**Remote control dancing toy robot: product brief**

**Who and why**
- For children aged 6 and up, bought mainly as a gift.
- It is a humanoid robot that walks, turns and dances to music and lights, steered from an infrared handset.
- Arms and head must move with the legs. A figure that only glides does not sell.

**Market**
- 200,000 sets a year.
- A cheap product: cost decides between equal solutions.

**Size and mass**
- Standing robot, arms down and feet side by side: within 220 mm high, 150 mm wide and 90 mm deep.
- Handset: within 100 x 65 x 35 mm.
- Robot and handset together, with cells: under 450 g.

**Use**
- Smooth indoor floors and table tops.
- Forward, back, left, right and dance.
- Walks 1 m in 30 s or less.
- Obeys the handset from 3 m.
- Stays standing on a 10° slope, facing up or down it.
- Plays for 2 hours on a set of cells.
- Survives a foot being held while it walks.

**Power**
- Robot: 4.5 V from three AA cells (IEC LR6, up to 14.5 x 50.5 mm).
- Handset: two AAA cells (IEC LR03, up to 10.5 x 44.5 mm).
- Cells are reached only with a tool, and the door's fasteners stay with the door.

**Safety and abuse**
- Toy safety standards of Europe and the USA.
- Each limb and the head: a twist of 0.45 N m and a pull of 70 N.

**Maker**
- A toy factory with its own tool room, plastics and assembly halls. Nearby suppliers offer metal pressing, die casting, turned parts, wire forming, rubber, electronics, printing, textiles and packaging.

**Design reasoning**

## What the robot has to do

It must steer, look as if it walks, and never fall. Robot and handset are estimated at 330 g and 55 g with cells, so the robot weighs 3.2 N. Everyday forces are small. A child's hands set the strength: 0.45 N m and 70 N at every limb.

## Walking without balancing

A robot that lifts its feet must first shift its weight over one sole. The feet are centred 31 mm from the middle and each sole is 17.3 mm wide to its inner side, so every step needs a shift of at least 31 - 17.3 = 13.7 mm. That means more axes or a rocking body.

Instead, the feet stay on the floor and roll in turn. One foot stands while the other rolls past it, and the legs swing by themselves. One motor could do this through a cam, but could not steer freely. A motor in each foot gives all the moves: in turn to walk, against each other to turn.

The legs swing ±12° about the hips, 46 mm above the ankles. Each step carries the torso 2 x 46 x sin 12° = 19 mm, while the rolling foot covers 38 mm.

## Keeping the torso upright

With only a hip and an ankle pin, the torso could tip over its feet. A second link, 25 mm behind the first pivots, makes each leg a parallelogram and keeps torso and sole parallel. Both legs could still lean the same way, so a rocker between the hip levers forces them into opposite phase.

That linkage also gives the other movements:

- A slot in each hip lever drives a pin 18 mm below the shoulder, and the arm swings -15° to 17.5°.
- A fork on the rocker moves a knob 10 mm ahead of the neck's axis and turns the head ±15°.

No further motors are needed.

The hip bearing is only 3.8 mm long. With 0.2 mm of play a leg could lean 0.2 / 3.8, or 3°. A steel pin of 5 x 40 mm in both hip levers largely prevents this splay.

## A drive inside a foot

A 130-size motor is cheap and common. Lying above the gears, it would need 9.5 + 7 + 15 = 31.5 mm before any shell. Upright, it reaches into the hollow shin and the foot stays 27 mm high.

Spur gears alone would need four stages of 3:1, and the standing foot could roll back. A worm on a 26-tooth wheel, then 9 teeth on 27, gives 78:1 in two stages. The worm's lead angle is atan(0.5 / 5) = 5.7°, so it holds while friction stays above about 0.1. Grease can bring it lower, so the hold is to be tested with the grease chosen. An idler gear and pinion carry the drive to the second roller.

- Speed: 7,600 rpm / 78 = 97 rpm, which is 97 mm/s on 19 mm tyres.
- Available: 0.5 mN m x 78 x 0.4 = 15.6 mN m, or 1.6 N at the floor.
- Needed on the level: 3.2 / 2 x tan 12° = 0.34 N to raise the body from the end of a step, plus about 0.16 N of rolling drag.

When a foot is held, or a child presses the robot down and pushes it, a worm drive has nowhere to give. A sprung plate with four dogs therefore slips at an estimated 38 mN m at the roller, below the 50 mN m that a stalled motor gives even with a dry worm. The controller also stops a motor that takes over 0.35 A for a second, and each motor has its own fuse.

## Cells, heel and slope

Three AA cells side by side fill a bay 44 mm wide, which fits the back of the torso and leaves its middle to the linkage. The price is 70 g lying 20 mm behind the centre, which draws the balance back by 70 / 330 x 20 = 4 mm. The sole therefore reaches 14.4 mm behind the rear axle and stands 1 mm off the floor. The robot rocks back by atan(1 / 14.4) = 4° and is caught on its heel.

## Twists and pulls

Stops keep a child's twist out of the fine linkage where there is room:

- Arm: a 5 mm lug meets the shells. Force 450 / 18 = 25 N.
- Head: two lugs on the neck post share 450 / 24 = 19 N each.
- Leg: one way, the hip lever meets the rear shell. The other way, the load crosses the rocker to the other leg's stop, with 450 / 18.6 = 24 N on a knob. This saves a stop but loads the rocker.
- Sideways, the arm turns on a friction joint in the shoulder ball, from 0 to 30°, and gives way between those ends. At the ends its stops take the twist.

## Materials and processes at 200,000 a year

This volume pays for injection moulds, which also give bosses, bearings and panel lines at no extra operation.

- **Shells** are ABS with 1.5 mm walls. The torso's seam runs through its shoulder and neck bearings, so the two halves close round them; the hip bearings lie ahead of it, and fingers on the rear half close them. Walls have draft, and edges where mould halves shut on each other lean 3°.
- **Visor, chest lens and dome** are polycarbonate.
- **Levers, links, wheels and gear cases** are acetal, which slides well. The worm, pinions and clutch plate are PA6, so the gear meshes pair two different plastics.
- **Shafts** are cold-headed steel with an upset ring or a step that sets the position of the gear or collar.
- **Tyres** are moulded TPE; the key mat is pressed silicone.
- **Contacts** are stamped from nickel-plated brass.

Motors, speaker, switch, lamps, connectors, pins, washers and screws are bought.

## Signals and wires

The infrared receiver stands in the translucent crown dome, the highest place on the robot. Six thin wires run down the 9 mm bore of the neck. Two thicker ones pass each hip to the motor, with slack for the swing. Supply, motors and neck end in plugs on the main board, and no wire goes to the front shell, so it lifts off freely. Moves are timed; there are no encoders.

## Assembly and service

Each foot is built round its finished gear case, then the leg closes over it. The rear torso takes its contacts from behind, then lies open as a tray for switch, rocker, levers and head. Legs, main board and plugs follow, then the chest. Two studs cover the upper screw bosses' cores. The arms, the cells and the battery door come last.

The user changes only cells. For repair, four screws open the torso; the upper two lie in the battery bay.

## Check against the brief

- **Robot size:** met, 200 x 135 x 80 mm of the 220 x 150 x 90 mm allowed, with the feet side by side. At the end of a step the feet span 93 mm.
- **Handset size:** met, 89 x 56 x 29 mm of 100 x 65 x 35 mm, including emitter, ears and keys.
- **Mass:** 385 g estimated; to be tested on the scales.
- **1 m in 30 s:** the torso averages half of 97 mm/s, so 21 s without pauses between steps. To be tested.
- **10° slope:** falls backward at an estimated 12°. To be tested; the front rollers already lift at 8 to 9°, and if samples fall, the heel must be longer. Facing down it should stand better, as the sole reaches 17.8 mm ahead of the front axle and the balance lies nearer the heel.
- **2 hours:** 3 W / 4.5 V x 2 h = 1.3 Ah, close to all that a good alkaline cell gives at 0.67 A. At the 1.2 V that cells average under load, 3 W takes 1.7 Ah, which is a miss if play draws 3 W throughout. The mean power in play must be worked out and, if need be, cut before release. To be tested.
- **3 m range:** to be tested. The receiver faces forward, so commands from behind rely on reflections. If these fail, the receiver must look upward or a second one be added.
- **Held foot:** to be tested. The gap between 38 and 50 mN m is narrow and depends on worm friction; if the motor stalls first, the clutch needs a softer spring.
- **Cells and doors:** met. The largest cells take 3 x 14.5 = 43.5 of 44.2 mm and 2 x 10.5 = 21 of 21.6 mm, the springs give in length, and both doors have captive screws that need a screwdriver.
- **0.45 N m twist:** to be tested, first on the leg that loads the rocker.
- **70 N pull:** missed across a limb's tip, which is more than the joints are built for. Along a limb it is to be tested: lasting loads are estimated at 43 N for the head and 50 N for an arm, with about twice that for a moment. The joints of head, arms and legs must be made stronger both ways, and hold 70 N on samples, before release. The model still has the weaker joints. The pull acts 54 mm below the shoulder at the fingertips, 67 mm below the hip at the sole and 80 mm above the torso at the crown, where it makes 70 x 80 = 5,600 N mm or 5.6 N m, twelve times the twist.
- **Toy standards:** to be tested.
- **Moves:** arms and head moving with the legs is met, since the linkage drives both. The five commands, music and lights are to be tested.
- **Floors:** grip on smooth ones is to be tested. With 1 mm under the sole, carpet will stop it.
- **Cost:** not costed; this must be done before the moulds are ordered. The many small mouldings are the price of one linkage moving everything.

design.py (build123d, millimetres) builds the pieces and their assembly, and ends with product, the parts list, where each made piece names the folder of its shop programs. Its other words: bodies: what moves as one, the first standing still; joins: how the copies of a body hold; joints: a tree, each at 0 in the pose drawn; stops: copies that meet at the end of a range; loops: pins that close a linkage; couples: gears, screws, belts and cables; rolls: how it runs on the floor; cables: drawn only; order: each copy with the way it comes from, and how far; show: about six seconds of the product at work; along: threaded on before the wire is fixed; beside: lies by the product; bends: pressed aside as the other moves; yearly: how many are made in a year; spec: the ratings, loads, sizes and flows of such a product; drives: what moves each axis. Part 1 of 3:

FILE: design.py
"""Infrared dancing toy robot with its handset. x: the robot's left, y: its back, z: up from the floor."""
import math
from bisect import bisect
from functools import cache
from itertools import accumulate

from build123d import *


# Mouldings and their screws
WALL = 1.5
DRAFT, SHUT_OFF = 0.7, 3  # the second along a window's edge, where the mould's halves shut on each other
ROOT = 0.7  # radius of the inside corners between walls, and at the feet of posts
GATE_FLAT, GATE_SINK = 0.6, 0.5  # a flat on a hidden rim or a dimple in a face, so that the gate's vestige touches nothing
RELIEF, GROOVE = 0.7, (0.8, 0.45)  # height of the raised panels; width and depth of a panel line
PLAY, GAP = 0.2, 0.13  # on the diameter of a moulded bearing or spigot; between curved mouldings that lie on each other
TIGHT, KNURLED, GLUED = 0.05, 0.03, 0.06  # on the diameter: a press fit, one on a knurl, and the room for solvent cement
PEG, PIN = 2.4, 2  # moulded pegs and steel pins
SCREW, PILOT, CLEAR = 2.2, 1.7, 2.4  # thread-forming screws
BOSS, WELL, WELL_OUT = 4.4, 4.8, 7
SPIGOT, SEAT = 1, 2.6  # a boss stands this far into its well; the screw's head bears this far from the joint
PEG_SLOT = 0.6
WIDE_SCREW, WIDE_PILOT, WIDE_HEAD = 2.6, 2.05, 6.2  # washer-head screws of the pivots
CAPTIVE, KEEPER = (10.5, 1.6, 6), (4, 1.7, 0.4)  # door screws: length, neck, its length; their washers: outside, bore, thickness
LEAD = 0.3  # chamfer that leads a peg or shaft in
BOARD = 1.6

# Axes
HEAD_Z = 156
SHOULDER = (33.5, 108.5)  # x, z of the ball
HIP_Y, HIP_Z, LINK_Y, ANKLE_Z = -14.4, 68, 10.6, 22
LEG_X = 31
DRIVE_U, DRIVE_Y = -1.5, -3.2  # the motor's axis, outward from the middle of the foot and along it
HIP_SWING, ARM_SWING, ROCKER_SWING, NECK_SWING = 12, (-15, 17.5), 13, 15
ARM_LIFT = 30  # sideways, set by hand

# Head, about its own centre
HEAD = [(0, 37.5), (12, 36.9), (22, 35), (28, 32.7), (34, 28.8), (39, 23.6), (42.4, 18.2)]  # x, radius
HEAD_FLOOR, HEAD_FLOOR_T = -34.7, 2.6
EAR_RING = [(36, 23.7), (39.8, 23.4), (41.5, 21), (42.6, 18.3), (42.9, 14)]
EAR_X, EAR_NECK = 43, 15
EAR = [(0, 18), (1.3, 17.8), (2.8, 15.8), (4.4, 12.6), (5.7, 8.8), (7.9, 8.4), (8.5, 7.2), (8.6, 5.2), (8.1, 4.6), (8.6, 3.6), (8.8, 0)]  # height, radius
EAR_ROOM = [(7, 0), (6.7, 6.8, ROOT), (4.2, 7.2), (1.6, 13.4, 2 * ROOT)]
EYE_X, EYE_Z = 20.5, 1
VISOR = [(0, 9.4, 18), (37.6, 31.1, 17.2), (37.6, -29.1, 17.2), (0, -7.4, 18)]  # half outlines: x, z, corner radius
VISOR_PEGS = [(0, 9.3), (0, -7.3)]
VISOR_SEAT, VISOR_UNDER, VISOR_OVER = -1.5, -0.3, 0.9  # from the head's surface
REFLECTOR_D, REFLECTOR_H, REFLECTOR_STEPS, EYE_Y = 23, 6.5, 5, -18.5
MOUTH, CHIN_LINE = [(13.8, -21, 0.8), (10.8, -26.2, 2)], [(12, -26.6), (11, -33.4)]
CROWN = [(21.2, 24, 20.9), (21.2, -24, 20.9)]  # x, y
DOME_D, DOME_TOP, DOME_SKIRT, DOME_SHOULDER = 24.6, 44, 27, 33.6
SHELF_X, SHELF_Z = 10.5, 21.4  # ribs that carry the crown
CROWN_BOARD_D = 24
HEAD_SCREWS = [(s * 26, z) for s in (1, -1) for z in (25, -24)]
HEAD_SPIGOT_PLAY = 0.1  # close, so that both shells share a pull on the neck
SPEAKER_D, SPEAKER_Y = 28, 31.5
NECK_D, NECK_BORE, NECK_FLANGE = 14, 9, 20
WIRE_SLEEVE = (9.5, 4.8, 6)  # outside, bore, length
NECK_KEY, NECK_LUG, FLANGE_T = [(6, 7, 2), (6, -7, 2)], (13, 2), 1.8  # lug: its reach and half its width

# Torso. Rows: z, from, to across the seam, depth of the two halves, fullness
TORSO = [(z, -w, w, front, back, n) for z, w, front, back, n in [
    (49.3, 5, 5, 4.5, 2.2), (50.3, 10.5, 11, 9.5, 2.3), (53.2, 17.6, 18, 15, 2.5), (58.6, 24.8, 23.7, 19, 2.6), (65, 30.3, 27.8, 21.8, 2.7),
    (72, 33.3, 30.2, 23.7, 2.75), (84, 34.5, 31.4, 24.8, 2.75), (96, 33, 30, 24.6, 2.75), (106, 30, 27.1, 22.5, 2.8),
    (113, 27, 23.9, 19.6, 2.8), (117, 24.3, 21.1, 17, 2.9), (118.8, 21.8, 18.7, 15, 3), (119.5, 19, 16, 12.5, 3)]]
TORSO_TOP = TORSO[-1][0] + RELIEF
YOKE = [(0, 109.8), (13, 111.8), (17.3, 108.6), (24, 110.5), (40, 110.5), (40, 125)]
SHIELD = [(0, 109.1, 40), (23.5, 106.3, 7), (29.5, 92, 9), (22, 79, 30), (16, 59, 6), (0, 56, 30)]
FLANK_LINE = [(24, 86), (32.5, 87.5)]
LENS = [(0, 108, 40), (21.8, 104.9, 7), (26, 93, 8), (8.5, 72.4, 10)]
LENS_PEGS = [(20.6, 98), (-20.6, 98), (0, 76)]
LENS_SEAT, LENS_UNDER, LENS_OVER, GRID_PITCH, GRID_HOLE = -0.5, 0.85, 1.95, 2.8, 1.3
COLLAR = [(0, 114.9, 2), (14, 116.5, 1), (18, 124, 1)]
COLLAR_BACK, COLLAR_TIP, COLLAR_PEGS = -12, -17.2, [(8, 117.6), (-8, 117.6)]
STUDS = [(18, 113), (-18, 113)]  # they plug the cores of the upper screw bosses
STUD_D, STUD_Y, STUD_STEM, STUD_JOINT = 4.6, -19.6, 2.4, 7.3
WAIST_SCREWS = [(28.3, 82.5), (-28.3, 82.5)]
HIP_WALL = 24.3
HIP_RECESS = [(HIP_WALL, 45), (45, 45), (45, 88.5), (HIP_WALL, 71.3)]
HIP_PAD, HIP_JOURNAL, HIP_SQUARE, HIP_BOSS = 20.5, 9.6, 7, 11.4
HIP_AXLE, HIP_SLEEVE = (5, 40), 8.8  # a steel pin through both hip levers keeps the legs upright
BALL_R, BALL_FLAT, SHOULDER_RIB, ARM_JOURNAL = 12.4, 25.7, (22.9, 25.1), 10.4
LINK_POST, LINK_EYE, LINK_X = 6, 9.2, (26.6, 30.7)
LINK_WAY = 1.8  # half the width that the calf leaves free for the link
MAIN_BOARD, MAIN_BOARD_Y, MAIN_BOARD_Z = (43, 30), -15.4, 92  # on two posts of the rear shell, with its sockets to the front
MAIN_SCREWS, POST_CORE_Y = [(10.8, 91), (-10.8, 91)], -7
SWITCH_Y, SWITCH_Z, SWITCH_PITCH, SWITCH_TRAVEL, SWITCH_LEVER = 10, 58.2, 15, 3, 13  # the lever stands clear of the back, under the battery box

AA, AAA = (14.3, 50.3), (10.3, 44.3)  # both bays take the largest cells, which are 0.2 more each way
STRIP, TAIL, TAIL_BEND, TAIL_LEG, TAIL_TIP = 0.4, 2.4, 1.3, 1.5, 0.5  # contacts: the tail's width, where it is bent, what follows the bend, its chamfer
CONTACT_W, CONTACT_H, SMALL_CONTACT_H = 8, 11.4, 8.8
CELL_SPRING, CLUTCH_SPRING, SPRING_FITTED, SPRING_FREE = (3.5, 0.35, 5.5), (6, 0.4, 3), 3.4, 8  # diameter, wire, coils
BAY_Z, BAY_FLOOR, BAY_RIM, BAY_PITCH = 63, 12.6, 25.6, 14.7
BAY_TOP = BAY_Z + AA[1] + SPRING_FITTED + 2 * STRIP
BAY = [(22.1, BAY_TOP, 2), (22.1, BAY_Z, 2)]
DOOR = [(z, -w, w, h, h, 4) for z, w, h in [(61.7, 21.5, 3.2), (64, 23.2, 3.8), (72, 23.4, 4.8), (90, 23.4, 5.5), (108, 23.4, 4.9), (116.5, 23.2, 3.8), (118.8, 21.5, 3.2)]]
DOOR_SCREW, DOOR_LUG, DOOR_RIBS = (26.6, 95), 2.8, (76, 105)  # lug: half its width

# Linkage in the torso
LEVER_X, ARM_LEVER_X, CRANK_X = (15.8, 18), (20.7, 22.6), 19.2
ARM_PIN, ARM_PIN_Z, KNOB = 4, 90.5, 3.6
ARM_FLANGE, ARM_LUG = 7, 5  # the lug, behind the pin, ends the arm's swing
FORK_W, FORK_TOP, FORK_R = 4.6, 100.3, 4.2  # the hip lever round its slot
HIP_LEVER = [(-20.6, 59.2, 5.5), (-1.5, 66.3, 2), (-1.5, 76, 6), (FORK_W, 83, 4), (FORK_W, FORK_TOP, FORK_R), (-FORK_W, FORK_TOP, FORK_R), (-FORK_W, 86, 6),
             (-11.4, 74.3, 3), (-20.6, 74.3, 5.5)]
ROCKER_Y, ROCKER_POST = (3, 5.4), 4.8
NECK_KNOB = (-10, 79.2)  # y, z; the rocker's fork ends clear of the pins behind the main board
STOP_Y = HIP_Y + Vector(FORK_W - FORK_R - HIP_Y, FORK_TOP - FORK_R - HIP_Z).rotate(Axis.Z, -HIP_SWING).X + FORK_R

# Left arm
UPPER_ARM = [(z, a, b, h, h, 2.5) for z, a, b, h in [
    (79.8, 48, 61, 6.5), (81, 45, 63.3, 8.5), (84, 42.6, 64.8, 10), (90, 39.6, 65.9, 11), (97, 37.4, 65.1, 11), (103, 38, 62.6, 10.2),
    (108, 38.8, 58.6, 8.9), (112, 39.2, 53.3, 7), (114.6, 39.7, 47.8, 4.6), (115.7, 40.5, 44.5, 2.5)]]
BALL_BAND, BLADE = 40.3, 5.4  # where the ball steps down; width of the arm's blade, which runs round it
SHOULDER_TONGUE, SHOULDER_POST = 11, 4.6
HAND = [(z, a, b, h, h, 3) for z, a, b, h in [
    (60.5, 54, 61.3, 6), (62, 51.5, 63, 9), (64.5, 47.5, 64.5, 11), (69, 44.8, 65.6, 12), (75, 45.3, 65.2, 11), (80, 47.2, 62.6, 7.8), (84.5, 48.5, 61, 6.5)]]
FINGERS = [[(z, a, b, h, h, 2.6) for z, a, b, h in rows] for rows in [
    [(54.6, 51.6, 53.4, 3), (55.6, 50.8, 55, 5), (58, 52.4, 58, 6.6), (60, 54.6, 60, 7.2), (63.5, 57, 61, 7)],
    [(60.2, 44.2, 45.4, 1), (61.2, 44, 46.8, 2.2), (64, 44.4, 49, 4), (68.5, 46, 50, 5)]]]
STRIPE = [(60.3, 101, 1), (63.4, 94.4, 1), (56, 90.8, 12), (46.2, 90.2, 0.8), (46.2, 92.6, 0.8), (54.5, 95.3, 14)]
STRIPE_PEG, STRIPE_SEAT = (58.6, 95.2), -0.45
WRIST_LINE = [(38, 85), (68, 85)]
PAD_X = 61.3
PAD = [(z, -w, w, h, h, 3) for z, w, h in [(64.3, 8, 2.6), (65.5, 9.9, 4), (68, 10.7, 5.3), (72, 10.8, 6), (77, 10.3, 5.3), (79.4, 9.2, 4.2), (80.2, 7.8, 3)]]
ELBOW_SCREW, HAND_SCREW, TONGUE = (52, 92), (55, 71.5), 3

# Left leg and foot, with x outward from LEG_X
LEG = [(2, -24, 20, 22.6, 23.2, 4.6), (12, -24, 20, 22.8, 23.6, 4.6), (20, -24.3, 21, 22.2, 22.8, 4), (29, -24.2, 21.5, 20.4, 20.8, 3.1),
       (37, -21.8, 19, 17.2, 17.5, 2.8), (44, -18.8, 14.7, 13.7, 13.4, 2.8), (48, -19, 13.8, 11.2, 12.2, 2.8), (52, -19.6, 13.5, 7.2, 11.7, 2.8),
       (55.5, -19, 13.1, 5.5, 11.1, 2.8), (62, -17.7, 12, 5.3, 11.2, 2.6), (68, -15.7, 9.4, 5.2, 10.4, 2.4), (72, -12.1, 5.1, 4.3, 7.6, 2.2), (74.1, -7.3, -0.2, 2.6, 3.4, 2)]
THIGH = [(-30, 45.8), (30, 45.8), (30, 80), (-30, 80)]
FLAP = [(-14, 4.1, 4.8), (9.7, 4.1, 4.8), (12.3, 20, 13), (19.5, 32.3, 3.7), (32, 35.3), (32, 85), (-35, 85), (-35, 32), (-23, 29, 2.8)]  # y, z on the seam
CUFF = [(-32, 38.3), (-20.6, 38.3, 2), (-17.3, 28, 20), (-11.3, 8, 1), (-32, 8)]
HEEL_LINE = [(9.4, 26.2), (6.4, 12)]
KNEE_CAP = [(-30, 56.5), (-15.6, 56.5, 2), (-15.6, 47, 2), (-30, 47)]
KNEE_PAD = [(-13, 54.6, 2), (9.3, 54.6, 2), (9.6, 45.5, 3), (-1.8, 42.6, 20), (-13.2, 45.5, 3)]
SHIN_PANEL = [(-5.2, 41.3, 1.5), (1.6, 41.3, 1.5), (5.6, 27, 1), (-9.2, 27, 1)]
VENTS = [(-16.8, -12.6, 34.6), (-15.6, -11.6, 30), (10, 12.4, 37.4), (9, 11.8, 32.6), (7.6, 10.8, 28.2)]  # y from, to; z
DISC, DISC_D, DISC_SEAT = (-2, 18.4), 15.4, 22.6
SHIN_SCREWS, CALF_SLOPE = [(-19, 34.5), (15.8, 36)], 28
LUG_D, LUG_T, WIRE_HOLE = 9.2, 1.6, (-4.5, 70.6)
ANKLE_PIN, SHORT_PIN, ANKLE_FACE = 38, 16, 17
SOLE_Z = 1  # the rollers stand out by this, so that the heel's edge catches the robot when it rocks back
FOOT = [(z, a, b, h, h, n) for z, a, b, h, n in [
    (SOLE_Z, -39, 29.2, 17.3, (2.7, 3.8)), (3, -40.6, 30.2, 18.4, (2.7, 3.8)), (8, -42.6, 31, 19, (2.7, 3.7)), (14, -41.5, 30.4, 18.8, (2.6, 3.5)),
    (19, -38.3, 27.8, 17.5, (2.5, 3.2)), (23, -33, 22.6, 15.2, (2.4, 3)), (25.6, -26, 16.4, 12, (2.4, 2.8)), (27, -18, 10.6, 8, (2.4, 2.6))]]
FOOT_SCREWS = [(-37, 8), (27.5, 10)]

# Foot drive, about the motor's axis: worm 1 to 26, then 9 to 27
MODULE, WHEEL_TEETH, PINION_TEETH, GEAR_TEETH, SHIFT = 0.5, 26, 9, 27, 0.4
CENTRES = MODULE * (PINION_TEETH + GEAR_TEETH) / 2
WORM_D, WORM = 2 * CENTRES - MODULE * WHEEL_TEETH, (-3.6, 5.4)
ROLLER_D, ROLLER_X, RIM_D = 19, (6.9, 13.1), 15
TREAD = (0.5, 0.2)  # width and depth of the tyre's two grooves
AXLE_Z, AXLE_END, MOTOR_SHAFT = ROLLER_D / 2, ROLLER_X[1] - 1, 9
WHEEL_W, GEAR_X, GEAR_HUB, PINION_FLANGE = 2.4, (3.5, 5.3), (3.8, 1.5), 6.4  # hub: diameter, length
GEAR_GATE, GATE_DIMPLE = (3.6, 0), 2.4  # place on the spur gear's face, and diameter
DOGS, DOG_R, DOG = 4, 3.8, (1.1, 0.3, 0.4)  # dog: radius at its foot and its top, height
CLUTCH_HUB, CLUTCH_SQUARE, PLATE_T, COLLAR_T = 4.8, 3.6, 1.2, 1
SHOULDER_RING, IDLER_D = (3.6, 0.7), 2.5  # the ring on a shaft that a gear is pressed up to; the idler's journal
MOTOR_D, MOTOR_FLATS, MOTOR_CAN, MOTOR_CAP, MOTOR_TABS, MOTOR_Z = 20.1, 15.1, 20, 5, 6.6, AXLE_Z + 7.8  # size 130
TAB_LENGTH, TAB_LEAN = 3, 30  # the motor's terminals are bent toward its axis, clear of the shin
CASE_WALL, CASE_X, CASE_ROOT = 1.1, (-11, 6.6), (0.55, 0.3)  # inner, outer half; the gears' tips run close to the outer one's corner
CASE = [(26.5, AXLE_Z + 8.7, 7), (26.5, SOLE_Z, 4)]  # y, z
CASE_SCREWS = [(s * 20.5, AXLE_Z + 10.8) for s in (1, -1)]
STUB = 2.5  # the case's bearings stand out by this into the foot

# Handset, about the middle of its base
HANDSET_AT, HANDSET_TURN = (80.8, -35, 0), 10
HANDSET = [(z, -w, w, front, back, n) for z, w, front, back, n in [
    (0, 15, 8, 9, 3), (1.5, 17.6, 9.9, 11, 3.2), (7, 19.3, 10.9, 12, 3.3), (16, 20, 11.2, 12, 3.3), (27, 19.2, 11.2, 12, 3.3), (38, 16.6, 11.2, 12, 3.3),
    (44.5, 16.8, 11.2, 12, 3.4), (49, 19.2, 12.3, 12, 3.5), (55, 23.2, 13.3, 12, 3.7), (64, 24.7, 13.6, 12, 3.7), (73, 23.5, 13.3, 12, 3.5),
    (79, 20.2, 11.8, 11, 3), (82.4, 16.4, 9.4, 9.4, 2.4)]]
KEYS_Z, KEY_FACE, KEY_PROUD = 66, -14, 1.4
KEY_GAP, KEY_TRAVEL = 0.8, 1.1  # to the pads; with the rubber's give
PILL_D, PILL_T = 3, 0.5  # the conductive pill under each key
KEY_PANEL = [(19, 11.8, 10), (19, -11.8, 10)]
SIDE_KEY = [(8.3, -9.4, 1), (16.5, -4.8, 7), (16.5, 4.8, 7), (8.3, 9.4, 1)]
TOP_KEY = [(0, 6.2, 3.4), (3.5, 2.4, 0.5), (6, 2.4, 0.6), (3.9, 10, 0.8)]
ROUND_KEY_D, ROUND_KEY_Z, ROUND_KEY_SEAT = 7.6, 38.3, -9.5
KEY_SPOTS = [(12, KEYS_Z), (-12, KEYS_Z), (0, KEYS_Z + 7.4), (0, KEYS_Z - 7.4), (0, ROUND_KEY_Z)]
INDICATOR_Z, HANDSET_EAR = 79.3, (24.7, 63.5)
HANDSET_CAP, CAP_NECK, EMITTER_Y = (16, 9, 4.2), (-3.6, 4.4), 0.4
GRIP = [(16.6, 46.5, 0.5), (7.6, 34, 20), (7.6, 12.5, 14), (17.6, 3.6, 1), (28, 3.6), (28, 46.5)]
GRIP_RIBS = [(12.5, 35.5), (10.3, 28), (10, 19.5), (11.5, 11.3)]
GRIP_PEGS = [(13, 24), (13, 32)]
HANDSET_SCREWS = [(s * 15, z) for s in (1, -1) for z in (14, 52.5)]
KEY_BOARD_Y, KEY_BOARD_SCREWS = -5.4, [(6.5, 48), (-6.5, 48)]
KEY_BOARD = [(10.5, 33, 1), (10.5, 57.5, 1), (18, 57.5, 1), (18, 77, 3), (9, 80.8, 1)]
KEY_MAT = [(5, 33.5, 2), (10.4, 43, 2), (10.4, 58.5, 2), (17, 61, 3), (17, 71, 3), (4, 77.4, 2)]
SMALL_BAY_Z, SMALL_BAY_FLOOR, SMALL_BAY_RIM, SMALL_BAY_PITCH = 10, -0.5, 10.3, 10.7  # two AAA cells (IEC LR03)
SMALL_BAY_TOP = SMALL_BAY_Z + AAA[1] + SPRING_FITTED + 2 * STRIP
SMALL_BAY = [(10.8, SMALL_BAY_TOP, 0.6), (10.8, SMALL_BAY_Z, 0.6)]
SMALL_DOOR, SMALL_DOOR_SCREWS = [(12, 66, 5), (12, 3, 4)], [(0, 62.6), (0, 6)]

# Sockets (JST PH) and solder pads, on the boards' own x and y
PLUG_PITCH, SOCKET_Y, SOCKET_H, PLUG_H = 2, (-2.8, 1.7), 6, 8
MAIN_SOCKETS = {"supply": (0, -11, 3), "left motor": (14.3, -11, 2), "right motor": (-14.3, -11, 2), "neck": (0, 6, 6)}  # x, y, ways
KEY_SOCKET = (-13.5, 9.4, 2)
CROWN_PADS = {"neck": [(s * 6.5, s * y) for s in (-1, 1) for y in (-2.5, 0, 2.5)], "left eye": [(5, -7), (2.6, -8.4)], "right eye": [(-2.6, -8.4), (-5, -7)],
              "speaker": [(1.3, 9), (-1.3, 9)]}
EMITTER_PADS = [(7, 12.6), (-7, 12.6)]
CHEST_LAMP_Z, CROWN_LAMP_Y, LEG_PITCH = 92.5, 4, 2.54
RECEIVER_Y, RECEIVER_LEGS = -3, 11  # its lens looks out over the crown cap

CUT, COMMON = Mode.SUBTRACT, Mode.INTERSECT
ON_BASE = (Align.CENTER, Align.CENTER, Align.MIN)


# ---- Outlines, drafted prisms and lofted skins

def spot(axis, a, b, w):
    """The point at w along an axis; a and b are the other two coordinates in their order."""
    return Vector({"x": (w, a, b), "y": (a, w, b), "z": (a, b, w)}[axis])


def both(half):
    """A whole outline from its half."""
    return [*half, *((-a, *rest) for a, *rest in reversed(half) if a)]


def flip(corners, side):
    return [(side * a, *rest) for a, *rest in corners]


def rect(a0, a1, b0, b1, r=0):
    return [(a0, b0, r), (a1, b0, r), (a1, b1, r), (a0, b1, r)]


def outline(axis, corners, w, grow=0):
    """The face across an axis at w, through rounded corners and grown outward."""
    points = [Vector(*c[:2]) for c in corners]
    sense = math.copysign(1, sum(p.cross(q).Z for p, q in zip(points, points[1:] + points[:1])))
    arcs = []
    for k, (point, corner) in enumerate(zip(points, corners)):
        come, go = (point - points[k - 1]).normalized(), (points[(k + 1) % len(points)] - point).normalized()
        half = math.atan2(come.cross(go).Z, come.dot(go)) / 2
        point += Vector(come.Y + go.Y, -come.X - go.X).normalized() * (sense * grow / math.cos(half))
        r = max(corner[2] + grow * math.copysign(1, half * sense), 0.3) if corner[2:] and corner[2] else 0
        reach, crest = r * math.tan(abs(half)), (go - come).normalized() * (r / math.cos(half) - r)
        arcs.append([spot(axis, p.X, p.Y, w) for p in (point - come * reach, point + crest, point + go * reach)])
    edges = []
    for arc, after in zip(arcs, arcs[1:] + arcs[:1]):
        edges += [Edge.make_three_point_arc(*arc)] if arc[0] != arc[2] else []
        edges.append(Edge.make_line(arc[2], after[0]))
    return Face(Wire(edges))


def prism(axis, corners, w0, w1, grow=0, draft=DRAFT):
    """The outline drawn from w0 to w1, narrowing by the draft."""
    way = spot(axis, 0, 0, w1 - w0)
    solid = Solid.extrude(outline(axis, corners, w0, grow), way)
    sides = [f for f in solid.faces() if abs(f.normal_at().dot(way.normalized())) < 0.5]
    return solid.draft(sides, Plane(spot(axis, 0, 0, w0), z_dir=way), draft) if draft else solid


def peg(axis, at, w0, w1, d, draft=DRAFT):
    """A round peg or core from w0 to w1, narrowing by the draft."""
    base, length = Plane(spot(axis, *at, w0), z_dir=spot(axis, 0, 0, w1 - w0), x_dir=spot(axis, 0.8, 0.6, 0)), abs(w1 - w0)
    return Solid.make_cone(d / 2, d / 2 - length * math.tan(math.radians(draft)), length, base) if draft else Solid.make_cylinder(d / 2, length, base)


def turned(profile, axis=Axis.Z):
    """A solid of revolution through (height, radius) corners; a third size rounds a corner."""
    plane = Plane(axis.position, z_dir=axis.direction)
    return Solid.revolve(plane.from_local_coords(outline("y", [(r, h, *rounding) for h, r, *rounding in profile], 0)), 360, axis)


def led(axis, at, w0, w1, d, lead=LEAD):
    """A peg from w0 to its chamfered tip at w1; with a negative lead, a hole from w0 to its countersunk mouth."""
    length = abs(w1 - w0)
    return turned([(0, 0), (0, d / 2), (length - abs(lead), d / 2), (length, d / 2 - lead), (length, 0)], Axis(spot(axis, *at, w0), spot(axis, 0, 0, w1 - w0)))


def footed(axis, at, floor, tip, d, root=ROOT):
    """A post that stands on a floor with a radius at its foot, and narrows by the draft to d at its tip."""
    length = abs(tip - floor)
    foot = d / 2 + length * math.tan(math.radians(DRAFT))
    profile = [(-0.5, 0), (-0.5, foot + root + 0.1), (0, foot + root + 0.1), (0, foot, root), (length, d / 2), (length, 0)]
    return turned(profile, Axis(spot(axis, *at, floor), spot(axis, 0, 0, tip - floor)))


def lying_at(edges, axis, w):
    return edges.filter_by_position(Axis((0, 0, 0), spot(axis, 0, 0, 1)), w - 0.01, w + 0.01)


def floored(pocket, axis, floor, root=ROOT):
    """A pocket with a radius between its floor and its walls."""
    return pocket.fillet(root, lying_at(pocket.edges(), axis, floor))


def along(rows, count):
    """Rows at even steps, on curves that pass through the given ones and never overshoot them."""
    flat = [(*r[:5], *(r[5] if isinstance(r[5], tuple) else (r[5], r[5]))) for r in rows]
    steps = [math.hypot(b[0] - a[0], max(abs(v - u) for u, v in zip(a[1:5], b[1:5]))) for a, b in zip(flat, flat[1:])]
    rates = [[(v - u) / h for u, v in zip(a, b)] for a, b, h in zip(flat, flat[1:], steps)]
    slopes = [rates[0], *([2 * p * q / (p + q) if p * q > 0 else 0 for p, q in zip(a, b)] for a, b in zip(rates, rates[1:])), rates[-1]]
    run, out = [0, *accumulate(steps)], []
    for s in (run[-1] * i / (count - 1) for i in range(count)):
        k = min(bisect(run, s), len(steps)) - 1
        t, h = (s - run[k]) / steps[k], steps[k]
        out.append([(1 + 2 * t) * (1 - t) ** 2 * a + t * (1 - t) ** 2 * h * p + t * t * (3 - 2 * t) * b + t * t * (t - 1) * h * q
                    for a, b, p, q in zip(flat[k], flat[k + 1], slopes[k], slopes[k + 1])])
    return out


def section(axis, side, row, lean, tilt):
    """Half a superellipse on one side of the seam, leaning in for draft."""
    z, a0, a1, high, n0, n1 = *row[:3], row[3 + (side > 0)], *row[5:]
    half, fine = (a1 - a0) / 2, []
    for k in range(201):
        across, n = math.cos(k * math.pi / 200), n1 if k < 100 else n0
        rise = high * math.sin(k * math.pi / 200) ** (2 / n) if k % 200 else 0
        fine.append(spot(axis, a0 + half + (half - lean * rise) * math.copysign(abs(across) ** (2 / n), across), z + tilt * rise, side * rise))
    run = [0, *accumulate((b - a).length for a, b in zip(fine, fine[1:]))]
    marks = [(bisect(run, s := run[-1] * k / 12) - 1, s) for k in range(1, 12)]
    points = [fine[0], *(fine[i] + (fine[i + 1] - fine[i]) * ((s - run[i]) / (run[i + 1] - run[i])) for i, s in marks), fine[-1]]
    ways = [spot(axis, -lean, way * tilt, way * side).normalized() * (run[-1] / 12) for way in (1, -1)]
    return Edge.make_spline(points, ways, parameters=list(range(13)), scale=False)


def skin(rows, axis, side, grow=0):
    """The solid on one side of a seam, lofted up through the rows and grown or shrunk all round."""
    return lofted(tuple(rows), axis, side, grow)


@cache
def lofted(rows, axis, side, grow):
    fine, laid = along(rows, 900), along(rows, 2 * len(rows) - 1)
    low, high = rows[0][0], rows[-1][0]
    for row in laid if grow else []:
        row[0] += grow * (2 * (row[0] - low) / (high - low) - 1)
        near = [(f, math.copysign(math.sqrt(max(grow ** 2 - (f[0] - row[0]) ** 2, 0)), grow)) for f in fine if abs(f[0] - row[0]) <= abs(grow) + 1e-6]
        for i, out in ((1, -1), (2, 1), (3, 1), (4, 1)):
            row[i] = out * (max if grow > 0 else min)(out * f[i] + reach for f, reach in near)
    slope, curves = math.tan(math.radians(DRAFT + 0.3)), []
    for k, row in enumerate(laid):
        a, b = laid[max(k - 1, 0)], laid[min(k + 1, len(laid) - 1)]
        steep = min(math.hypot(1, max(abs(b[1] - a[1]), abs(b[2] - a[2])) / (b[0] - a[0])), 4)
        curves.append(section(axis, side, row, slope * steep, slope * 0.7 * (1 - 2 * (row[0] - laid[0][0]) / (laid[-1][0] - laid[0][0]))))
    cover = Shell.make_loft([Wire([c]) for c in curves]).face()
    rims = cover.edges().sort_by(lambda e: abs(e.position_at(0.5).dot(spot(axis, 0, 0, 1))))
    chords = [Edge.make_line(e @ 0, e @ 1) for e in rims[2:]]
    solid = Solid(Shell([cover, Face(Wire([*rims[:2], *chords])), *(Face(Wire([e, c])) for e, c in zip(rims[2:], chords))]))
    return solid.fix()


def less(solid, *tools):
    return solid.cut(*tools)


def raised(rows, axis, side, height, *zones):
    """Panels that stand on a skin."""
    return [skin(rows, axis, side, height) & prism(axis, zone, 0, side * 40) for zone in zones]


def panel_line(rows, axis, side, zone):
    """A groove in a skin, round a panel."""
    width, depth = GROOVE
    return less(prism(axis, zone, 0, side * 40, width, -DRAFT), prism(axis, zone, 0, side * 40)) - skin(rows, axis, side, -depth)


def scored(axis, side, line, floor):
    """A straight groove between two points, down to the solid that is its floor."""
    a, b = (Vector(*point) for point in line)
    aside = (b - a).normalized().rotate(Axis.Z, 90) * (GROOVE[0] / 3)
    return prism(axis, [(p.X, p.Y) for p in (a - aside, b - aside, b + aside, a + aside)], 0, side * 40, draft=-DRAFT) - floor


def boss(axis, at, side, reach, joint=0):
    """The screw boss of the shell on that side, from the joint into the wall."""
    return peg(axis, at, joint, side * reach, BOSS, -DRAFT)


def spigot(axis, at, side, joint=0):
    """The tip of a boss, which locates the other shell."""
    return led(axis, at, joint, joint - side * SPIGOT, BOSS)


def pilot(axis, at, side, depth, joint=0):
    return peg(axis, at, joint - side * SPIGOT, joint + side * depth, PILOT + 0.08)


def blind(axis, at, w0, w1, d=PILOT):
    """A drafted hole that has its size halfway down."""
    return peg(axis, at, w0, w1, d + abs(w1 - w0) * math.tan(math.radians(DRAFT)))


def well(axis, at, side, reach, joint=0):
    """The tube in which a screw's head is sunk."""
    return peg(axis, at, joint, side * reach, WELL_OUT, -DRAFT)


def well_bores(axis, at, side, reach, joint=0, play=PLAY):
    """Socket for the boss, clearance hole and bore for the head."""
    return [led(axis, at, joint + side * SPIGOT, joint, BOSS + play, -LEAD), peg(axis, at, joint, joint + side * SEAT, CLEAR, 0),
            peg(axis, at, joint + side * SEAT, side * reach, WELL, -DRAFT)]


def peg_holes(places, y0, y1, draft=0):
    """For a cover's pegs: the first locates it, the second stands in a slot that points at the first, and a third has room all round."""
    first, (x, z), *others = places
    wide, high = (PEG + PEG_SLOT, PEG) if z == first[1] else (PEG, PEG + PEG_SLOT)
    slot = rect(x - wide / 2, x + wide / 2, z - high / 2, z + high / 2, 1)
    return [peg("y", first, y0, y1, PEG, draft), prism("y", slot, y0, y1, draft=draft), *(peg("y", at, y0, y1, PEG + PEG_SLOT, draft) for at in others)]


def captive_bores(at, rim):
    """Under a door: the washer's recess, room for the screw's thread when it is undone, and the pilot."""
    free, floor = rim + WALL - CAPTIVE[2], rim + WALL - CAPTIVE[0] - 0.6
    return [peg("y", at, rim, rim - KEEPER[2] - 0.1, KEEPER[0] + PLAY, 0), peg("y", at, free, rim, CLEAR, -DRAFT), blind("y", at, free, floor)]


def mirrored(part):
    with BuildPart() as other:
        add(part.mirror(Plane.YZ))
    return other.part


# ---- Head

@cache
def head_skin(turn, grow=0):
    """Half of the head's barrel: turn 0 the front, 180 the rear, 270 the top."""
    rim = [Vector(x, 0, r) for x, r in both(HEAD[::-1])]
    ways = [(rim[min(k + 1, len(rim) - 1)] - rim[max(k - 1, 0)]).normalized() for k in range(len(rim))]
    rim = [p + Vector(t.Z, 0, -t.X) * grow for p, t in zip(rim, ways)]
    ends = [Vector(p.X, 0, 0) for p in (rim[-1], rim[0])]
    face = Face(Wire([Edge.make_spline(rim), Edge.make_line(rim[-1], ends[0]), Edge.make_line(*ends), Edge.make_line(ends[1], rim[0])]))
    return Solid.revolve(face.rotate(Axis.X, turn), 180, Axis.X)


def head_floor(side, rise=0):
    """All that lies below the flat underside."""
    return prism("y", rect(-50, 50, -50, HEAD_FLOOR + rise), 0, side * 45, draft=-DRAFT)


def head_openings():
    """Seats of the crown, the ears and the neck, half in each shell."""
    return [prism("z", both(CROWN), 22, 45, 0.15, 0), peg("x", (0, 0), -50, 50, 2 * EAR_NECK + PLAY, 0) - peg("x", (0, 0), -40, 40, 40, 0),
            prism("z", both(NECK_KEY), HEAD_FLOOR - 1, HEAD_FLOOR + HEAD_FLOOR_T + 1, 0.08, 0)]


def head_shell(side, inside):
    turn = 90 + 90 * side
    with BuildPart() as room:
        add(head_skin(turn, -WALL))
        add(head_floor(side, HEAD_FLOOR_T), mode=CUT)
        add([prism("y", rect(s * SHELF_X - 0.6, s * SHELF_X + 0.6, SHELF_Z - 4, SHELF_Z - 0.15), 0, side * 36, draft=-DRAFT) for s in (1, -1)], mode=CUT)
        add(inside, mode=CUT)
    with BuildPart() as shell:
        add(head_skin(turn))
        for s in (1, -1):
            ring = Face(Wire.make_polygon([(s * x, 0, r) for x, r in [(36, 14), *EAR_RING]]))
            add(Solid.revolve(ring.rotate(Axis.X, turn), 180, Axis.X))
        add(head_floor(side), mode=CUT)
        add(room.part, mode=CUT)
        add(peg("x", (0, 0), -50, 50, 2 * EAR_NECK + 4.6, 0) & prism("y", rect(-41.4, 41.4, -20, 20), 0, side * 20), mode=CUT)  # room for the ears' flanges
        add(head_openings(), mode=CUT)
    return shell.part


def visor_seat(grow=0):
    return less(prism("y", both(VISOR), -15, -45, 0.1 + grow, -DRAFT * bool(grow)), head_skin(0, VISOR_SEAT - grow))


def visor_window():
    return less(prism("y", both(VISOR), -20, -45, -1.9, -DRAFT), *(peg("y", at, -19, -46, 4.8, -DRAFT) for at in VISOR_PEGS))


def make_head_front():
    inside = [visor_seat(1.2), *(boss("y", at, -1, 30) for at in HEAD_SCREWS), *(peg("y", at, -30, -38, 4.6, -DRAFT) for at in VISOR_PEGS)]
    with BuildPart() as shell:
        add(head_shell(-1, inside))
        add([spigot("y", at, -1) for at in HEAD_SCREWS])
        add(visor_seat(), mode=CUT)
        add([visor_window(), less(prism("y", both(MOUTH), -15, -45, draft=0), head_skin(0, -0.55))], mode=CUT)
        add([scored("y", -1, flip(CHIN_LINE, s), head_skin(0, -GROOVE[1])) for s in (1, -1)], mode=CUT)
        add(peg_holes(VISOR_PEGS, -38, -29) + [pilot("y", at, -1, 15) for at in HEAD_SCREWS], mode=CUT)
    return shell.part


def speaker_holes():
    places = [(0, 0), *((r * math.cos(2 * math.pi * k / n), r * math.sin(2 * math.pi * k / n)) for r, n in ((4.6, 6), (9.2, 12)) for k in range(n))]
    return [peg("y", at, SPEAKER_Y, 40, 2.6, 0) for at in places]


def head_wells():
    """The first spigot locates the shells; the others stand in slots that point at it, and so take up the shrinkage."""
    first, *others = HEAD_SCREWS
    width = BOSS + HEAD_SPIGOT_PLAY
    length = width + PEG_SLOT
    slot = prism("y", rect(-length / 2, length / 2, -width / 2, width / 2, 2), 0, SPIGOT, draft=0)
    bores = well_bores("y", first, 1, 36, play=HEAD_SPIGOT_PLAY)
    for x, z in others:
        _, *screw_bores = well_bores("y", (x, z), 1, 36)
        bores += [Pos(x, 0, z) * slot.rotate(Axis.Y, -math.degrees(math.atan2(z - first[1], x - first[0]))), *screw_bores]
    return bores


def make_head_rear():
    nest = turned([(SPEAKER_Y - 2, 14.2), (SPEAKER_Y - 2, 15.4), (40, 15.6), (40, 12.3), (SPEAKER_Y, 12.5), (SPEAKER_Y, 14.1)], Axis.Y)
    with BuildPart() as shell:
        add(head_shell(1, [nest.rotate(Axis.Y, 30), *(well("y", at, 1, 36) for at in HEAD_SCREWS)]))
        linings = [face for face in shell.faces().filter_by(GeomType.REVOLUTION) if face.bounding_box().max.Y < HEAD[0][1] - WALL / 2]
        feet = [wire for face in linings for wire in face.wires() if math.pi * WELL_OUT < wire.length < 4 * SPEAKER_D]  # of the wells and the speaker's nest
        fillet([edge for wire in feet for edge in wire.edges()], ROOT)
        add(head_wells(), mode=CUT)
        add(speaker_holes(), mode=CUT)
    return shell.part


def goggles(under, over):
    with BuildPart() as plate:
        add(head_skin(0, over))
        add(prism("y", both(VISOR), -15, -45, draft=0), mode=COMMON)
        add(head_skin(0, under), mode=CUT)
    return plate.part


def make_visor():
    with BuildPart() as visor:
        add(goggles(VISOR_UNDER, VISOR_OVER))
        add([peg("y", at, -36.6, -30.5, PEG - GLUED, 0) for at in VISOR_PEGS])
    return visor.part


def eye_cups(inside):
    """Stepped cones, each with a socket for a 5 mm lamp."""
    rim, socket, floor, steps = REFLECTOR_D / 2, 1 - EYE_Y, 4 - EYE_Y, REFLECTOR_STEPS
    stairs = [(floor + 1.2 + (REFLECTOR_H - 1.2) * (k + up) / steps, 4 + (rim - 5.2) * (k + 0.25 * up) / (steps - 0.75)) for k in range(steps) for up in (0, 1)]
    profile = ([(socket, 0), (socket, 2.58), (floor - 0.2, 2.58), (floor + 1.2, 2.8), *stairs, (40, rim - 1.05), (40, 0)] if inside else
               [(socket, 0), (socket, 3.7), (floor, 3.8), (floor, 5.6), (floor + REFLECTOR_H - 1.3, rim), (40, rim + 0.15), (40, 0)])
    return [turned(profile, Axis((s * EYE_X, 0, EYE_Z), (0, -1, 0))) for s in (1, -1)]


def make_eye_reflector():
    """Both eyes' cups on one plate, which lies under the visor on its pegs. Its ends have a flat for the gate."""
    with BuildPart() as reflector:
        add(goggles(VISOR_SEAT + 0.05, VISOR_UNDER - 0.05))
        add([prism("y", flip(rect(VISOR[1][0] - GATE_FLAT, 45, -20, 20), s), -15, -45, draft=0) for s in (1, -1)], mode=CUT)
        add([cup & head_skin(0, -0.9) for cup in eye_cups(False)])
        back = reflector.faces().filter_by(lambda face: face.inner_wires()).sort_by(SortBy.AREA)[-1]
        fillet([edge for wire in back.inner_wires() for edge in wire.edges()], ROOT)
        add([*eye_cups(True), *(peg("y", at, -30, -40, PEG + 0.3, 0) for at in VISOR_PEGS)], mode=CUT)
    return reflector.part


def make_crown_cap():
    with BuildPart() as room:
        add(head_skin(270, -0.8))
        add(prism("z", both(CROWN), 10, 45, -1.2), mode=COMMON)
        add(head_skin(270, -2.8))
        add(peg("z", (0, 0), DOME_SHOULDER, 45, DOME_D + 3.4, -DRAFT), mode=CUT)
    with BuildPart() as flange:  # it lies under the shells' edge
        add(head_skin(270, -WALL - 0.15))
        add(prism("z", both(CROWN), 10, 45, 1.7), mode=COMMON)
    with BuildPart() as cap:
        add(head_skin(270, 0.7))
        add(prism("z", both(CROWN), 10, 45, 0.15), mode=COMMON)
        add(flange.part)
        add(room.part, mode=CUT)
        add(peg("z", (0, 0), DOME_SHOULDER - 1, 45, DOME_D + GLUED, 0), mode=CUT)
    return cap.part


def make_crown_dome():
    """The receiver's window. Its skirt stands on the shells' ribs and shuts in the crown board."""
    r, skirt, seat, spring = DOME_D / 2, DOME_SKIRT / 2, CROWN_BOARD_D / 2 + 0.05, 37.4
    with BuildPart() as dome:
        with BuildSketch(Plane.XZ):
            with BuildLine():
                Polyline((r - 1.5, spring - 0.3), (r - 1.35, DOME_SHOULDER - 1.5), (seat - 1, SHELF_Z + BOARD + 0.05), (seat, SHELF_Z + BOARD + 0.05), (seat, SHELF_Z),
                         (skirt, SHELF_Z), (skirt - 0.9, DOME_SHOULDER - 0.05), (r, DOME_SHOULDER - 0.05), (r, spring - 1.2), (r - 0.1, spring))
                Spline((r - 0.1, spring), (8.5, DOME_TOP - 2.2), (0, DOME_TOP), tangents=[(-0.35, 1), (-1, 0)])
                Line((0, DOME_TOP), (0, DOME_TOP - 1.4))
                Spline((r - 1.5, spring - 0.3), (7.7, DOME_TOP - 3.4), (0, DOME_TOP - 1.4), tangents=[(-0.35, 1), (-1, 0)])
            make_face()
        revolve(axis=Axis.Z)
    return dome.part


def trapped_neck(r, wall):
    """Profile of a hollow neck and flange that two shells close on."""
    return [(-wall - 1.3, r - 1.3), (-wall - 1.3, r + 1.8), (-wall - 0.25, r + 1.8), (-wall - 0.15, r), (-0.05, r)]


def make_ear_cap():
    with BuildPart() as ear:
        add(turned([*trapped_neck(EAR_NECK, 1.6), *EAR, *EAR_ROOM]))
    return ear.part


def neck_bore(past=6):
    return peg("z", (0, 0), TORSO[-1][0] - WALL - 2.8, HEAD_Z + HEAD_FLOOR + past, NECK_BORE, -DRAFT)


def make_neck_post():
    """Hollow for the wires and keyed to the head. Its lugs take a twist by hand; its springy leg reaches down into the rocker's fork."""
    floor, r, flange = HEAD_Z + HEAD_FLOOR, NECK_D / 2, NECK_FLANGE / 2
    under, over = TORSO[-1][0] - WALL - 0.2, floor + HEAD_FLOOR_T + 0.1
    (y, z), (reach, half) = NECK_KNOB, NECK_LUG
    with BuildPart() as post:
        add(turned([(under - FLANGE_T - 0.3, 0), (under - FLANGE_T - 0.1, flange), (under - 0.1, flange), (under, r), (TORSO_TOP, r), (TORSO_TOP + 0.1, flange),
                    (floor - 0.1, flange), (floor, r - 2), (floor, 0)]))
        add(prism("z", both(NECK_KEY), floor - 0.5, over + 0.6, draft=0))
        add(turned([(over, 0), (over, 5), (over + 0.2, 9.5), (over + FLANGE_T + 0.2, 9.5), (over + FLANGE_T + 0.5, 0)]))
        add([prism("x", rect(-half, half, under - FLANGE_T + 0.1, under - 0.25), s * reach, s * (flange - 1), draft=-DRAFT) for s in (1, -1)])
        leg = [(y - 1.1, z), (y + 1.1, z), (y + 1.6, z + 5), (-6, under - 0.6), (y - 1.5, under - 0.6, 1), (y - 1.5, z + 5)]
        add([prism("x", leg, 0, s * 1.1, draft=0) for s in (1, -1)])
        with Locations((0, y, z)):
            Sphere(KNOB / 2, rotation=(0, 0, 60))
        add(neck_bore(), mode=CUT)
    return post.part


# ---- Torso

def hip_recesses(side):
    """Open above for the motors' wires, under an edge that leans for the mould."""
    between = prism("y", rect(-HIP_WALL, HIP_WALL, 40, 95), 0, side * 40)
    return [prism("y", flip(HIP_RECESS, s), 0, side * 40, draft=-SHUT_OFF) - between for s in (1, -1)]


def torso_openings():
    """Seats of the shoulders and the neck, half in each shell."""
    x, z = SHOULDER
    ball = Solid.make_sphere(BALL_R + 0.65, Plane((x, 0, z), x_dir=(0, 0.6, 0.8), z_dir=(1, 0, 0)))
    ball -= [prism("y", rect(10, BALL_FLAT - 0.35, 90, 130), 0, s * 15, draft=-DRAFT) for s in (1, -1)]
    ball += peg("x", (0, z), SHOULDER_RIB[0] - 1, x, ARM_JOURNAL + PLAY, 0)
    return [ball, ball.mirror(Plane.YZ), peg("z", (0, 0), 116, 123, NECK_D + PLAY, 0)]


def torso_ribs(side):
    """Walls of the hip recesses, the shoulders' bearings with a shelf under each, and the stops of the arms' and the neck's lugs."""
    stop, under = Vector(*NECK_LUG).rotate(Axis.Z, NECK_SWING), ARM_PIN_Z + ARM_LUG / 2 + 1
    arm_stop = (SHOULDER[1] - ARM_PIN_Z) * math.sin(math.radians(abs(ARM_SWING[side > 0]))) + ARM_LUG / 2
    ribs = [(rect(HIP_WALL - WALL, HIP_WALL + 0.2, 50, 75.5), 0), (rect(*SHOULDER_RIB, under, 125), 0), (rect(stop.X - 1.2, stop.X + 0.4, 115.9, 119), stop.Y),
            (rect(SHOULDER_RIB[0] + 0.6, SHOULDER_RIB[1], under - 6, under + 0.6), arm_stop), (rect(SHOULDER_RIB[0] + 1, 40, under, under + 1.2), 0)]
    return [prism("y", flip(rib, s), side * start, side * 32, draft=-DRAFT) for rib, start in ribs for s in (1, -1)]


def slot_half(y):
    """Half the height of a hip bearing's slot, which widens toward the seam."""
    return (HIP_JOURNAL + PLAY) / 2 + (y - HIP_Y) * math.tan(math.radians(SHUT_OFF))

def hip_slots():
    """The front half of each hip bearing, open to the seam."""
    slot = [(y, HIP_Z + s * slot_half(y)) for y, s in ((HIP_Y, -1), (1, -1), (1, 1), (HIP_Y, 1))]
    return [prism("x", slot, s * 19, s * 26, draft=0) + peg("x", (HIP_Y, HIP_Z), s * 19, s * 26, HIP_JOURNAL + PLAY, 0) for s in (1, -1)]


def hip_finger(side):
    """The rear half of a hip bearing, tapered like the slot that it fills."""
    foot, tip = BAY_FLOOR - 0.5, HIP_Y + 2.6
    flank = [(slot_half(tip) - GAP, tip), (slot_half(0) - GAP, 0), (slot_half(0), foot)]
    blade = prism("y", flip(rect(HIP_PAD, HIP_WALL + 0.1, 55, 80), side), foot, tip)
    return blade & prism("x", [(y, HIP_Z + z) for z, y in both(flank)], 0, side * 30, draft=0)


def collar_zone(grow=0):
    return prism("y", both(COLLAR), COLLAR_BACK + grow, -30, grow, -DRAFT if grow else DRAFT)


LENS_ZONE = both(LENS)


def inlay_seat(rows, zone, depth):
    return less(prism("y", zone, -1, -40, 0.1, 0), skin(rows, "y", -1, depth))


def lens_window():
    """The opening behind the lens, between the shoulders' ribs."""
    flanks = (prism("y", flip(rect(SHOULDER_RIB[0] - 1, 30, 80, 110), s), -17, -37) for s in (1, -1))
    return less(prism("y", both(LENS), -18, -36, -1.8, -DRAFT), *flanks, *(peg("y", at, -17, -37, 5.4, 0) for at in LENS_PEGS))


def stud_cores():
    return [peg("y", at, STUD_Y, -30, STUD_D + 0.1, -DRAFT) + peg("y", at, STUD_Y, STUD_Y + STUD_STEM, PEG, 0) + peg("y", at, STUD_Y + STUD_STEM, -4, PEG) for at in STUDS]


def collar_holes():
    seats, mouths = peg_holes(COLLAR_PEGS, COLLAR_TIP + 0.2, COLLAR_TIP - 2.2), peg_holes(COLLAR_PEGS, COLLAR_TIP - 2.2, -36, -DRAFT)
    return [seat + mouth for seat, mouth in zip(seats, mouths)]


def make_torso_front():
    with BuildPart() as panels:
        add(raised(TORSO, "y", -1, RELIEF, both(YOKE), both(SHIELD)))
        add(collar_zone(0.1), mode=CUT)
    with BuildPart() as room:
        add(skin(TORSO, "y", -1, -WALL))
        add(torso_ribs(-1), mode=CUT)
        add([prism("y", flip(rect(HIP_PAD, HIP_WALL - 1, HIP_Z - 7.2, HIP_Z + 7.2), s), 0, -32, draft=-DRAFT) for s in (1, -1)], mode=CUT)
        add([boss("y", at, -1, 32) for at in WAIST_SCREWS] + [boss("y", at, -1, 32, STUD_JOINT) for at in STUDS], mode=CUT)
        add([peg("y", at, STUD_Y + 1.8, -30, 7, -DRAFT) for at in STUDS], mode=CUT)
    with BuildPart() as shell:
        add(skin(TORSO, "y", -1))
        add(panel_line(TORSO, "y", -1, both(YOKE)), mode=CUT)
        add([scored("y", -1, flip(FLANK_LINE, s), skin(TORSO, "y", -1, -GROOVE[1])) for s in (1, -1)], mode=CUT)
        add(panels.part)
        add(room.part, mode=CUT)
        add([peg("y", at, 0, STUD_JOINT, BOSS + 0.2) for at in STUDS])
        add([spigot("y", at, -1) for at in WAIST_SCREWS] + [spigot("y", at, -1, STUD_JOINT) for at in STUDS])
        add(inlay_seat(TORSO, LENS_ZONE, LENS_SEAT), mode=CUT)
        add([*hip_recesses(-1), *torso_openings(), lens_window()], mode=CUT)
        add([*hip_slots(), *stud_cores()], mode=CUT)
        add([pilot("y", at, -1, 15) for at in WAIST_SCREWS] + [pilot("y", at, -1, 8.5, STUD_JOINT) for at in STUDS], mode=CUT)
        add([*peg_holes(LENS_PEGS, -18, -36), *collar_holes()], mode=CUT)
    return shell.part


def contact_slots(places, floor):
    """Slots for the contacts' tails, with play, and with a funnel on the three sides away from the bay's end."""
    slots, half = [], TAIL / 2 + 0.15
    for x, z in places:
        end, way = (z, 1) if z in (BAY_Z, SMALL_BAY_Z) else (z + STRIP, -1)
        throat, mouth = (rect(x - half - more, x + half + more, *sorted((end, end + way * (STRIP + PLAY + more)))) for more in (0, 0.5))
        slots += [prism("y", throat, floor - 2.5, floor + 0.5, draft=0), Solid.make_loft([outline("y", throat, floor - 0.5).wire(), outline("y", mouth, floor).wire()])]
    return slots


CONTACTS = [(-BAY_PITCH, BAY_Z), (BAY_PITCH / 2, BAY_Z), (-BAY_PITCH / 2, BAY_TOP - STRIP), (BAY_PITCH - 0.8, BAY_TOP - STRIP)]  # the last tail clears a screw's well


def battery_bay(grow=0):
    """Rounded into its floor, but for the seats of the contacts at both ends."""
    bay, seats = prism("y", both(BAY), BAY_FLOOR - grow, 35, grow, -DRAFT), BAY_PITCH + CONTACT_W / 2 + 0.5
    return bay if grow else floored(bay, "y", BAY_FLOOR) + (bay & prism("y", rect(-seats, seats, 50, 130), 0, 35, draft=0))


DOOR_SCREWS = [DOOR_SCREW, *flip([DOOR_SCREW], -1)]


def door_lugs(start):
    x, z = DOOR_SCREW
    return [flip(rect(start, x + DOOR_LUG, z - DOOR_LUG, z + DOOR_LUG, 1.8), s) for s in (1, -1)]


def switch_recess(grow=0):
    return prism("y", rect(-4.6, 4.6, 50, SWITCH_Z + 2.6, 1), SWITCH_Y + 1.4 - grow, 35, grow, -DRAFT)


def post_cores(grow=0):
    return [peg("y", at, BAY_FLOOR + 0.1, POST_CORE_Y - grow, 3 + 2 * grow) for at in MAIN_SCREWS]


def link_post_cores():
    return [prism("y", flip(rect(HIP_WALL + 1.4, LINK_X[1] - 1.6, HIP_Z - 0.9, HIP_Z + 0.9, 0.5), s), LINK_Y - 1.4, LINK_Y + LINK_POST, draft=-DRAFT) for s in (1, -1)]


def make_torso_rear():
    yoke, back, ribs = rect(-40, 40, YOKE[-2][1], YOKE[-1][1]), BAY_FLOOR - 1.4, torso_ribs(1)
    with BuildPart() as room:
        add(skin(TORSO, "y", 1, -WALL))
        add(prism("y", both(BAY), back, 35, 1.3, -DRAFT), mode=CUT)
        add(ribs[:4], mode=CUT)
        fillet(lying_at(room.edges(), "y", back).filter_by_position(Axis.Z, ARM_PIN_Z + ARM_LUG, TORSO_TOP), ROOT)  # where the shoulders' ribs and the top meet the battery box
        add(ribs[4:], mode=CUT)
        add([well("y", at, 1, 32) for at in WAIST_SCREWS] + [well("y", at, 1, BAY_FLOOR, STUD_JOINT) for at in STUDS], mode=CUT)
        add([switch_recess(1.4), *(peg("y", (s * SWITCH_PITCH / 2, SWITCH_Z), SWITCH_Y, 30, BOSS, -DRAFT) for s in (1, -1))], mode=CUT)
        add([footed("y", (0, HIP_Z), back, ROCKER_Y[1] + 0.15, 7.4), peg("y", (0, HIP_Z), ROCKER_Y[1] + 0.15, ROCKER_Y[0] - 0.15, ROCKER_POST, 0)], mode=CUT)
        add([prism("y", flip(rect(*LEVER_X, 88, 98), s), BAY_FLOOR, STOP_Y) for s in (1, -1)], mode=CUT)  # stops of the hip levers
        add([peg("y", at, BAY_RIM - CAPTIVE[0] - 0.2, 30, 2 * DOOR_LUG + 1, -DRAFT) for at in DOOR_SCREWS], mode=CUT)
    with BuildPart() as shell:
        add(skin(TORSO, "y", 1))
        add(panel_line(TORSO, "y", 1, yoke), mode=CUT)
        add(raised(TORSO, "y", 1, RELIEF, yoke))
        add(prism("y", both(BAY), BAY_RIM, 2, 1.4, -DRAFT))
        add([prism("y", lug, BAY_RIM, 12, draft=-DRAFT) for lug in door_lugs(21)])
        add(room.part, mode=CUT)
        for s in (1, -1):  # fingers that close the hip bearings
            add(hip_finger(s))
            add(peg("x", (HIP_Y, HIP_Z), s * 19, s * 26, HIP_JOURNAL + PLAY, 0), mode=CUT)
        fillet([edge for edge in lying_at(shell.edges(), "y", back) if abs(abs(edge.center().X) - HIP_PAD) < 0.1 and edge.center().Z < HIP_Z + 1], ROOT)
        add([*hip_recesses(1), *torso_openings(), battery_bay(), switch_recess()], mode=CUT)
        add([led("x", (LINK_Y, HIP_Z), s * (HIP_WALL - 1), s * LINK_X[1], LINK_POST, 1) for s in (1, -1)])
        fillet(shell.edges(Select.NEW).filter_by(lambda edge: abs(edge.center().X) < HIP_WALL + 0.1), ROOT)
        add(link_post_cores(), mode=CUT)
        add([footed("y", at, back, MAIN_BOARD_Y, 5) for at in MAIN_SCREWS])
        add([*post_cores(), *(blind("y", at, MAIN_BOARD_Y, MAIN_BOARD_Y + 5.5) for at in MAIN_SCREWS)], mode=CUT)
        add([prism("y", rect(x - 0.7, x + 0.7, BAY_Z + 8, BAY_TOP - 8), BAY_FLOOR - 0.2, BAY_FLOOR + 2.8) for x in (BAY_PITCH / 2, -BAY_PITCH / 2)])
        fillet(shell.edges(Select.NEW), ROOT / 2)
        add([b for at in WAIST_SCREWS for b in well_bores("y", at, 1, 32)] + [b for at in STUDS for b in well_bores("y", at, 1, BAY_FLOOR + 0.1, STUD_JOINT)], mode=CUT)
        add([bore for at in DOOR_SCREWS for bore in captive_bores(at, BAY_RIM)], mode=CUT)
        add([blind("y", (s * SWITCH_PITCH / 2, SWITCH_Z), SWITCH_Y, SWITCH_Y + 6.7) for s in (1, -1)], mode=CUT)
        add([blind("y", (0, HIP_Z), 2, BAY_FLOOR - 1, WIDE_PILOT), prism("y", rect(-3.3, 3.3, SWITCH_Z - 1.8, SWITCH_Z + 1.8), SWITCH_Y - 1, SWITCH_Y + 2, draft=0)], mode=CUT)
        add(contact_slots(CONTACTS, BAY_FLOOR), mode=CUT)
    return shell.part


def inlay(rows, zone, under, over, pegs=()):
    """A cover that follows a front shell, with pegs (x, z, y of the tip) that are cemented into it."""
    with BuildPart() as cover:
        add(skin(rows, "y", -1, over))
        add(zone, mode=COMMON)
        add(less(skin(rows, "y", -1, under), *(peg("y", (x, z), tip, -40, PEG - GLUED, 0) for x, z, tip in pegs)), mode=CUT)
    return cover.part


def make_chest_lens():
    return inlay(TORSO, prism("y", LENS_ZONE, -15, -40, draft=0), LENS_UNDER, LENS_OVER, [(x, z, -23.6 if x else -28) for x, z in LENS_PEGS])


def make_chest_diffuser():
    """A grille between the lamp and the lens, on the lens's pegs."""
    field = outline("z", LENS_ZONE, 0, -2)
    places = [(i * GRID_PITCH, LENS[-1][1] + j * GRID_PITCH) for i in range(-9, 10) for j in range(14)]
    holes = [at for at in places if field.is_inside(at) and min(math.dist(at, other) for other in LENS_PEGS) > 3.2]
    with BuildPart() as diffuser:
        add(inlay(TORSO, prism("y", LENS_ZONE, -15, -40, -0.4, 0), LENS_SEAT + GAP, LENS_UNDER - GAP))
        add([peg("y", at, -20, -35, GRID_HOLE, 0) for at in holes] + [peg("y", at, -20, -35, PEG + 0.3, 0) for at in LENS_PEGS], mode=CUT)
    return diffuser.part


def make_collar():
    return inlay(TORSO, collar_zone(), GAP, 1.2, [(x, z, COLLAR_TIP) for x, z in COLLAR_PEGS])


def make_chest_stud():
    with BuildPart() as stud:
        Cylinder(STUD_D / 2, 3.6, align=ON_BASE)
        fillet(stud.edges().sort_by(Axis.Z)[-1], 1.9)
        add(turned([(0, 0), (0, (PEG - GLUED) / 2), (0.3 - STUD_STEM, (PEG - GLUED) / 2), (-STUD_STEM, PEG / 2 - 0.3), (-STUD_STEM, 0)]))
    return stud.part


def make_battery_door():
    """Built on y = 0, the box's rim."""
    with BuildPart() as door:
        add(skin(DOOR, "y", 1))
        add([prism("y", lug, 0, WALL, draft=0) for lug in door_lugs(20)])
        add(less(skin(DOOR, "y", 1, -1.3), *(prism("y", rect(-18, 18, z - 0.5, z + 0.5), 1.55, 8, draft=-DRAFT) for z in DOOR_RIBS)), mode=CUT)  # the ribs keep the cells in
        add([peg("y", at, 0, 2, CLEAR, 0) for at in DOOR_SCREWS], mode=CUT)
    return door.part


CONTACT_SIZES = {"end": (CONTACT_W, CONTACT_H), "bridge": (CONTACT_W + BAY_PITCH, CONTACT_H),
                 "handset end": (CONTACT_W, SMALL_CONTACT_H), "handset bridge": (CONTACT_W + SMALL_BAY_PITCH, SMALL_CONTACT_H)}


def contact_outline(kind, length=TAIL_BEND + math.pi / 2 * 1.5 * STRIP + TAIL_LEG, tip=TAIL_TIP):
    """A contact in the flat: its tail points to -y through the bay's floor."""
    width, high = CONTACT_SIZES[kind]
    return both([(width / 2, high, 1), (width / 2, 0, 0.5), (TAIL / 2, 0), (TAIL / 2, tip - length), *[(TAIL / 2 - tip, -length)] * bool(tip)])
